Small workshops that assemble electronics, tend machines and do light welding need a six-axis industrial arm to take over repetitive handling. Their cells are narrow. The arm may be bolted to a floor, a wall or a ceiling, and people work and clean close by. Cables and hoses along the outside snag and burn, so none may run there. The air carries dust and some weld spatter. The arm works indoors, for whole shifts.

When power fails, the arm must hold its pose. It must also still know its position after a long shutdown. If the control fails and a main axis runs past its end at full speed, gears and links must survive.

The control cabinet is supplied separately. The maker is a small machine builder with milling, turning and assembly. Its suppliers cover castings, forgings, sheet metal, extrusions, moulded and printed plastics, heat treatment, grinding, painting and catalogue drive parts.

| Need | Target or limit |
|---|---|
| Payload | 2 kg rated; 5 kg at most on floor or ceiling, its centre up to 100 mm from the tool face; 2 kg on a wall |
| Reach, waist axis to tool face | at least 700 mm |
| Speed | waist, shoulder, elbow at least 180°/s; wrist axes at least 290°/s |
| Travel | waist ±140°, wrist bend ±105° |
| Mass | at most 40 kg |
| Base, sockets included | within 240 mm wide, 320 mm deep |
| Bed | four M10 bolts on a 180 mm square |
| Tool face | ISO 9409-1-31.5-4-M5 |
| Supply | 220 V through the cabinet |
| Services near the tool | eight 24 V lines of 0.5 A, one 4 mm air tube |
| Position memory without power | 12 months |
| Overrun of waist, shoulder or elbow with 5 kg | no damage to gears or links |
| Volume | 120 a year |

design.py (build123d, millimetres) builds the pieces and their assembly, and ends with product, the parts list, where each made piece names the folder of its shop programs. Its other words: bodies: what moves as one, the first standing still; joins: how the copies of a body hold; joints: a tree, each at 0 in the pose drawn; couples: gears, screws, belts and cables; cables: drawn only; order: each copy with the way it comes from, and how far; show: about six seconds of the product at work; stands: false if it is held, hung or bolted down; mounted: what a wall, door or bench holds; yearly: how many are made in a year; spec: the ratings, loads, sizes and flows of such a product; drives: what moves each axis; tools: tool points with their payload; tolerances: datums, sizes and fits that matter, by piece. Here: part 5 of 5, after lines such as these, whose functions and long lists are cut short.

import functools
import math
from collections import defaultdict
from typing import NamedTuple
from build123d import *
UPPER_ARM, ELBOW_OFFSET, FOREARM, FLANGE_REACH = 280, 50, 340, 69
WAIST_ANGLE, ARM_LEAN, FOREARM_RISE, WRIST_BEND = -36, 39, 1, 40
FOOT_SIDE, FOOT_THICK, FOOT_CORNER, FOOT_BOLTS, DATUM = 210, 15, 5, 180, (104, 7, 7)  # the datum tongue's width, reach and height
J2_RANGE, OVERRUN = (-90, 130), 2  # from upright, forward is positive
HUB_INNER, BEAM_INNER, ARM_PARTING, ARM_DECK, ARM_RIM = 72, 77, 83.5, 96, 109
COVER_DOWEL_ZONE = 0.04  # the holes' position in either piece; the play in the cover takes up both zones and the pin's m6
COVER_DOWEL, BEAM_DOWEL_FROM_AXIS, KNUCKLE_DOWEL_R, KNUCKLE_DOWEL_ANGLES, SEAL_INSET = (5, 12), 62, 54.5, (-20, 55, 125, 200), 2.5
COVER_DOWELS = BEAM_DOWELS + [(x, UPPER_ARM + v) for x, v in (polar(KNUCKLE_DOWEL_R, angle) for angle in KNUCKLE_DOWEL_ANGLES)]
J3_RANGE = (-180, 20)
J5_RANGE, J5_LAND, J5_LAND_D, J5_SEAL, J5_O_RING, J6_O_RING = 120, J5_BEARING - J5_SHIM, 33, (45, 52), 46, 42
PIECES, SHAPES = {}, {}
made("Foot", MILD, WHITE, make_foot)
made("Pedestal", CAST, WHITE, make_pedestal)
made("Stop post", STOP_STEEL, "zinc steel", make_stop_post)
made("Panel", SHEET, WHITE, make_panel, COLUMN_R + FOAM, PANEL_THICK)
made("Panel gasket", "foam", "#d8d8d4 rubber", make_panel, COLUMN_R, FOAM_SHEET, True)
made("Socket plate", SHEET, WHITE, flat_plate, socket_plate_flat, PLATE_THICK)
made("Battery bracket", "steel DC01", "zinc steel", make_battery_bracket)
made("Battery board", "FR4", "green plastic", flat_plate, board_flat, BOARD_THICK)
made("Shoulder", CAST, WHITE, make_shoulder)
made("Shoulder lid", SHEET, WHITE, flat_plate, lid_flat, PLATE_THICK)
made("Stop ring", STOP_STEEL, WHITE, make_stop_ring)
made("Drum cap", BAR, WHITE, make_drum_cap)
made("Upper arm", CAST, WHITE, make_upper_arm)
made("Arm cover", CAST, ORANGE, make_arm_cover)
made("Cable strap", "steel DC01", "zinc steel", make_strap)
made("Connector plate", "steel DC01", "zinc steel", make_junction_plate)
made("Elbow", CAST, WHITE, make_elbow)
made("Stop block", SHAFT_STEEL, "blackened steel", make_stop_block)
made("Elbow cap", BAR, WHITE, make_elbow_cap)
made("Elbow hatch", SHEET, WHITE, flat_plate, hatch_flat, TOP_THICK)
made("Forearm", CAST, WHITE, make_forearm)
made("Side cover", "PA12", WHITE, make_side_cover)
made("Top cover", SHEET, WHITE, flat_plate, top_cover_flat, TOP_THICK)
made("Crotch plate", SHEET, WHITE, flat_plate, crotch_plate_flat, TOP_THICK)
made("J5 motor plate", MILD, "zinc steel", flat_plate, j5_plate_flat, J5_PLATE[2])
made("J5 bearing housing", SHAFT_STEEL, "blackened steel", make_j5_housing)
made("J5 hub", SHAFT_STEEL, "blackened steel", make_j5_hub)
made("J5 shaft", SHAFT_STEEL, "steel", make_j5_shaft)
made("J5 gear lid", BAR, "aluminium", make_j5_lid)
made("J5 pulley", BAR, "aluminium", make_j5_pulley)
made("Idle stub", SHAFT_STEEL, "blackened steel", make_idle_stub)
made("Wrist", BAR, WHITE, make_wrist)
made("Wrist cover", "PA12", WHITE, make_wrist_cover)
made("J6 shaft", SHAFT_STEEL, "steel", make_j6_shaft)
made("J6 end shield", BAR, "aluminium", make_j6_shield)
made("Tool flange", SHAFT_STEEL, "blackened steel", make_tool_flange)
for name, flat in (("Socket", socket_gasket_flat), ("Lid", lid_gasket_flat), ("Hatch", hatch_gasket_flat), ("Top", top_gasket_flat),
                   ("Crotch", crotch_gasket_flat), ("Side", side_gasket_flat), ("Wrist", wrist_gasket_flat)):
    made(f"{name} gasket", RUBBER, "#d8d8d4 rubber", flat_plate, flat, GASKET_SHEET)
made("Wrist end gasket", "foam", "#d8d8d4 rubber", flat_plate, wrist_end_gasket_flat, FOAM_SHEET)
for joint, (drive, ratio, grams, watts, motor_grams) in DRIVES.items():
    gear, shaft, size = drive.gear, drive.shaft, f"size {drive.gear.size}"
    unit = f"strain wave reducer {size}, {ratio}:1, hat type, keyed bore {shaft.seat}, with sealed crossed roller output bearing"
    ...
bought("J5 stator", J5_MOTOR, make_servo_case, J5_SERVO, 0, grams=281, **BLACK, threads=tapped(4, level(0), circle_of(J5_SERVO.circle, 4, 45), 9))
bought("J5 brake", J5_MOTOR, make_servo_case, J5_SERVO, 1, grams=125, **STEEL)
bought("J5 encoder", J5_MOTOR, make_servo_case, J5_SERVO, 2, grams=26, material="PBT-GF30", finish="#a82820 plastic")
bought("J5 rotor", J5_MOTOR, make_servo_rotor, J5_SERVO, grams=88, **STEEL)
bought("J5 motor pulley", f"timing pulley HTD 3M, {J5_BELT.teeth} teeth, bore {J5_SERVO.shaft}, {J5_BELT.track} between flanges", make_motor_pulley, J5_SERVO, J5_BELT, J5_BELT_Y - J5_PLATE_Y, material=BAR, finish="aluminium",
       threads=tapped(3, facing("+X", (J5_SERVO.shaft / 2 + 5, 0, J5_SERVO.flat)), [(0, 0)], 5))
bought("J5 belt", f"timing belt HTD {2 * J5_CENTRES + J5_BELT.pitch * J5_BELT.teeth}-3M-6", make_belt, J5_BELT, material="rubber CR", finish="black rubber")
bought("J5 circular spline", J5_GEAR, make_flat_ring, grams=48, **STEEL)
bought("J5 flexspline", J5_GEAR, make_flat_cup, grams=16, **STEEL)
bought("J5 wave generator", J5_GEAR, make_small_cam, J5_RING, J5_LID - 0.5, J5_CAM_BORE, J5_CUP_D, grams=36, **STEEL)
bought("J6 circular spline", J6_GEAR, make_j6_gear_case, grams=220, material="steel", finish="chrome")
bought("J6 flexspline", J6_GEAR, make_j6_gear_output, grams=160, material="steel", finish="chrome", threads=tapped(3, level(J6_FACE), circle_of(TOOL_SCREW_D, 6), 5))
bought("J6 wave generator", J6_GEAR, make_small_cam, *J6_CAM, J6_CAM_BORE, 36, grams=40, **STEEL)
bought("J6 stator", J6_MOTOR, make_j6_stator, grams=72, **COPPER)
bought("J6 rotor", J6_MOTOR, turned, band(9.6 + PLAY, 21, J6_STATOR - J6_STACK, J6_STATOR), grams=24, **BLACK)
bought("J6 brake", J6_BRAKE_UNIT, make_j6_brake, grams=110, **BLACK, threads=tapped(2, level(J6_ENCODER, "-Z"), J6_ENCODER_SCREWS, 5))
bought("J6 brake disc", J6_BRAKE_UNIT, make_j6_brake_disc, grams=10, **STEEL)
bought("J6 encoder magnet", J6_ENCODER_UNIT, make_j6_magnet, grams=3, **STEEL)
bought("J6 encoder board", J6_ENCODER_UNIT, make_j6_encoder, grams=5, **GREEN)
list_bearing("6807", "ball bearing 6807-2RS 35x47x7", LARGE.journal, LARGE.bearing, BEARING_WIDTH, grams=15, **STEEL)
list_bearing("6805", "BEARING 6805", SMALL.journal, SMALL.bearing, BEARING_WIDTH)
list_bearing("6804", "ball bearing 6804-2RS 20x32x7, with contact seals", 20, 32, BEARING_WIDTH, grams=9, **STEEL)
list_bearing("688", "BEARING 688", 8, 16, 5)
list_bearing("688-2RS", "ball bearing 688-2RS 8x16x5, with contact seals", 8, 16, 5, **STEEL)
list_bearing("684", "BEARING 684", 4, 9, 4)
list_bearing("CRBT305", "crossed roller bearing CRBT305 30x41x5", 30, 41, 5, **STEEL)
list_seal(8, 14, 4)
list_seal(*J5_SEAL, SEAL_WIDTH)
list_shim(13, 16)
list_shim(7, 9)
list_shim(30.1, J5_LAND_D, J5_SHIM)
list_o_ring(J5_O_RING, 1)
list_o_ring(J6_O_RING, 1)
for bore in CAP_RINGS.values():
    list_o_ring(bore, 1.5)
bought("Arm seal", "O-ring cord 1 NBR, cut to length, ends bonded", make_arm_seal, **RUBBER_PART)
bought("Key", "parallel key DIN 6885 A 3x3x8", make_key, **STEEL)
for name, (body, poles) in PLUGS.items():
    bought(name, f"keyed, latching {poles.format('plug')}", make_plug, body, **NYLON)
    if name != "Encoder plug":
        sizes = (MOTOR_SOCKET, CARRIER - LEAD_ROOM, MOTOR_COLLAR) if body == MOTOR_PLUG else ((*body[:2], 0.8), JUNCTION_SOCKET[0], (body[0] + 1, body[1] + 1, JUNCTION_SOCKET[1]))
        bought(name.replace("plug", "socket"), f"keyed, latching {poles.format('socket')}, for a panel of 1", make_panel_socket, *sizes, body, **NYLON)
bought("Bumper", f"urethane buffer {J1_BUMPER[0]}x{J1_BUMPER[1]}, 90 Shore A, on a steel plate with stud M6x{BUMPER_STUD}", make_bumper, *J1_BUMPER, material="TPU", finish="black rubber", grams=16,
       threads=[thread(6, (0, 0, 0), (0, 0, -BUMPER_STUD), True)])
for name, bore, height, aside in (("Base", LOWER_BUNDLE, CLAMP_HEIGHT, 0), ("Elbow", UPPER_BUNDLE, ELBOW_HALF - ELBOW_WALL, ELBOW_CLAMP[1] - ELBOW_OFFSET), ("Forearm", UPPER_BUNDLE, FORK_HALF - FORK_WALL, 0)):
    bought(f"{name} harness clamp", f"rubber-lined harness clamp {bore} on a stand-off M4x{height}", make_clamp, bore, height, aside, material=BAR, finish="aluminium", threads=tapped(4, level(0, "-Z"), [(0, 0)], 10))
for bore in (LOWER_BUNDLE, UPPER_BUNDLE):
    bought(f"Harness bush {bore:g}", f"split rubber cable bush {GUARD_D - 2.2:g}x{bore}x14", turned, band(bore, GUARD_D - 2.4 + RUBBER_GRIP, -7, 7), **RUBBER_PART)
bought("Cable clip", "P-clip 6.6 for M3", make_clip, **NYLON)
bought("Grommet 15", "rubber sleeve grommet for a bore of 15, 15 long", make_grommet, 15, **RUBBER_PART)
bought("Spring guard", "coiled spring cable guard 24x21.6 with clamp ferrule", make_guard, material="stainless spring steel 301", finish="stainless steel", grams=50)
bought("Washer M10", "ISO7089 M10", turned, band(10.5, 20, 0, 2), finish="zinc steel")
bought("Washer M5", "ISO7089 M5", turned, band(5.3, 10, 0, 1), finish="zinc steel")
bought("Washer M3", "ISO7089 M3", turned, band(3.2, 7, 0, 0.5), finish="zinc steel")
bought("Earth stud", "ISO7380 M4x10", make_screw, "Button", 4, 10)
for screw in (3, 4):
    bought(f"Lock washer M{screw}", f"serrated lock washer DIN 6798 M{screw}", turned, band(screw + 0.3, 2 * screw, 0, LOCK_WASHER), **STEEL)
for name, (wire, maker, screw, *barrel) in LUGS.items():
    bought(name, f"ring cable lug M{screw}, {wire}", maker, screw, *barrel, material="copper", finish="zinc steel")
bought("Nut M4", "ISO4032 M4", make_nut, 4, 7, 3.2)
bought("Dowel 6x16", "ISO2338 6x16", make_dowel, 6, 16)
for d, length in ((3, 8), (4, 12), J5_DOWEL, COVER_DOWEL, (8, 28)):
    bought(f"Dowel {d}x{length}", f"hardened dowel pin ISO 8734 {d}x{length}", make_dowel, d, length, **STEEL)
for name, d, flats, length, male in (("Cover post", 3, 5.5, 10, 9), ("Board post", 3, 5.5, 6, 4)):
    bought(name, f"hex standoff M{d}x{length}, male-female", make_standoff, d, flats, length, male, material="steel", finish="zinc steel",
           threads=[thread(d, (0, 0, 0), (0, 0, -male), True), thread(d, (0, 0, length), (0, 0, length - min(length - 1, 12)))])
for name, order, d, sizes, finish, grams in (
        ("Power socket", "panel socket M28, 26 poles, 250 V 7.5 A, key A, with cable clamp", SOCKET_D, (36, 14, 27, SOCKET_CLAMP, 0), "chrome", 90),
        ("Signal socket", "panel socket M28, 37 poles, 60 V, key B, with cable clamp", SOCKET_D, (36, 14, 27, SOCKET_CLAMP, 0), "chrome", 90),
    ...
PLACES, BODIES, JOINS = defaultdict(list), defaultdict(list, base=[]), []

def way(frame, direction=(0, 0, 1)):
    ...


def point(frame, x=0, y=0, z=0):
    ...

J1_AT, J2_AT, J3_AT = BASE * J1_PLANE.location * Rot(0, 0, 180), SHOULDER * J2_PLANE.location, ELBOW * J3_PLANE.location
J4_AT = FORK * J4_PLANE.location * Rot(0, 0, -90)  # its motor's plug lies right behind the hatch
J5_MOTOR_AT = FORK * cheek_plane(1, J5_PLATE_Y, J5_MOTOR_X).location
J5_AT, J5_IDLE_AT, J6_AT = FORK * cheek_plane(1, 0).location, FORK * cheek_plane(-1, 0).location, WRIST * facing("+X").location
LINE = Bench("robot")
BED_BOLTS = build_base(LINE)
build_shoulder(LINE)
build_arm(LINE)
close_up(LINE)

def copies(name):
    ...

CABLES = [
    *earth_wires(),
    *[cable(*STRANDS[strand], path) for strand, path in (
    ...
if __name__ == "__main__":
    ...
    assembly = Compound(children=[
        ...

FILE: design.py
        *copies("Cap screw M3x8"),  # Cap screw M3x8
        *copies("Button screw M3x8"),  # Button screw M3x8
        *copies("Cap screw M2.5x22"),  # Cap screw M2.5x22
        *copies("Cap screw M2x12"),  # Cap screw M2x12
        *copies("Cap screw M4x12"),  # Cap screw M4x12
        *copies("Cap screw M3x6"),  # Cap screw M3x6
        *copies("Cap screw M3x12"),  # Cap screw M3x12
        *copies("Cap screw M4x18"),  # Cap screw M4x18
        *copies("Cap screw M3x16"),  # Cap screw M3x16
        *copies("Set screw M3x6"),  # Set screw M3x6
        *copies("Button screw M4x6"),  # Button screw M4x6
        *copies("Cap screw M3x30"),  # Cap screw M3x30
        *copies("Cap screw M4x20"),  # Cap screw M4x20
    ])


def hinge(name, on, moves, at, limits=None):
    return {"name": name, "type": "hinge", "on": on, "moves": moves, "at": point(at), "axis": way(at), **({"range": list(limits)} if limits else {})}


def geared(joint, ratio, cam, cup):
    return {"follows": f"{joint} input", "drive": joint, "ratio": ratio, "between": [cam, cup], "unit": True}


def cover_dowel_holes(side):
    """In arm and cover alike, they are reamed in the set-up that faces the rim."""
    return {"features": [{"at": [round(x, 3), ARM_RIM + side * COVER_DOWEL[1] / 4, round(z, 3)], "size": "H7", "position": COVER_DOWEL_ZONE} for x, z in COVER_DOWELS]}


product = {
    "name": "Six-axis industrial robot, single-sided upper arm, 5 kg",
    "yearly": 120,
    "pieces": PIECES,
    "bodies": dict(BODIES),
    "joins": JOINS,
    # These are the controller's limits, and it also forbids poses in which links meet; hard stops lie 2 to 5 beyond them at J1, J2, J3 and J5.
    # Each axis is mastered with a key in its zero marks, J5 against its stop pin
    "joints": [
        hinge("J1", "base", "shoulder", J1_AT, (-160 - WAIST_ANGLE, 160 - WAIST_ANGLE)),
        hinge("J2", "shoulder", "upper arm", J2_AT, [ARM_LEAN + limit for limit in J2_RANGE]),
        hinge("J3", "upper arm", "elbow", J3_AT, J3_RANGE),
        hinge("J4", "elbow", "forearm", J4_AT, (-160, 160)),
        hinge("J5", "forearm", "wrist", J5_AT, (-J5_RANGE - WRIST_BEND, J5_RANGE - WRIST_BEND)),
        hinge("J6", "wrist", "flange", J6_AT, (-360, 360)),
        hinge("J1 input", "base", "J1 input", J1_AT),
        hinge("J2 input", "shoulder", "J2 input", J2_AT),
        hinge("J3 input", "elbow", "J3 input", J3_AT),
        hinge("J4 input", "elbow", "J4 input", J4_AT),
        hinge("J5 input", "forearm", "J5 input", J5_AT),
        hinge("J5 motor", "forearm", "J5 motor", J5_MOTOR_AT),
        hinge("J6 input", "wrist", "J6 input", J6_AT)],
    # J1 to J4 hold the flexspline and drive by the circular spline, so a 100:1 set turns 101:1; J5 and J6 drive by the flexspline
    "couples": [
        geared("J1", 101, "Wave generator size 25-1", "Circular spline size 25-1"),
        geared("J2", 101, "Wave generator size 25-2", "Circular spline size 25-2"),
        geared("J3", -101, "Wave generator size 20-1", "Circular spline size 20-1"),
        geared("J4", 81, "Wave generator size 17-1", "Circular spline size 17-1"),
        geared("J5", -100, "J5 wave generator-1", "J5 flexspline-1"),
        geared("J6", -50, "J6 wave generator-1", "J6 flexspline-1"),
        {"follows": "J5 motor", "drive": "J5 input", "between": ["J5 motor pulley-1", "J5 pulley-1"], "belt": "J5 belt-1"}],

    # The lesser of the gear's rating and the motor's torque through it at 70%; J4's small motor first loses 0.25 N m to its seals and bearings
    "drives": [{"joint": j, "by": [f"{j} stator-1", f"{j} rotor-1"], "rated": rated, "peak": peak, "speed": speed, "brake": True} for j, rated, peak, speed in (
        ("J1", 87, 204, 270), ("J2", 87, 204, 200), ("J3", 52, 107, 270), ("J4", 21, 54, 324), ("J5", 11, 33, 324), ("J6", 5.4, 16, 520))],
    # 2 kg rated; 5 kg at most, with its centre up to 100 off the flange, on floor or ceiling. On a wall J1 carries the arm, and 2 kg is the limit
    "tools": [{"on": "Tool flange-1", "at": point(J6_AT, z=FLANGE_REACH), "payload_kg": 5}],
    "cables": CABLES,
    "order": LINE.steps,
    "show": [
        {"move": {"J1": 0, "J2": 62, "J3": -22, "J5": 10}, "seconds": 1.2},
        {"move": {"J2": 78, "J3": -20, "J5": -8, "J6": 90}, "seconds": 0.7},
        {"move": {"J2": 40, "J3": -30, "J5": 20}, "seconds": 0.7},
        {"move": {"J1": 100, "J3": -55, "J4": 90, "J5": -70, "J6": -270}, "seconds": 1.4},
        {"move": {"J2": 76, "J3": -20, "J4": 0, "J5": -6, "J6": -90}, "seconds": 1},
        {"move": {"J1": 0, "J2": 0, "J3": 0, "J5": 0, "J6": 0}, "seconds": 1.4}],
    "tolerances": {"Upper arm": cover_dowel_holes(-1), "Arm cover": cover_dowel_holes(1), "together": [["J5 hub", "Wrist"]]},
    "stands": False,
    "mounted": ["Foot-1", *BED_BOLTS],
    # The load is 5 kg at twice gravity
    "spec": {"grams": 36000, "volts": 220, "loads": [{"on": "Tool flange-1", "newtons": 100, "way": [0, 0, -1]}],
             "mates": [["Tool flange-1", "PCD 31.5"], ["Foot-1", f"holes {FOOT_BOLTS}"]]},
}
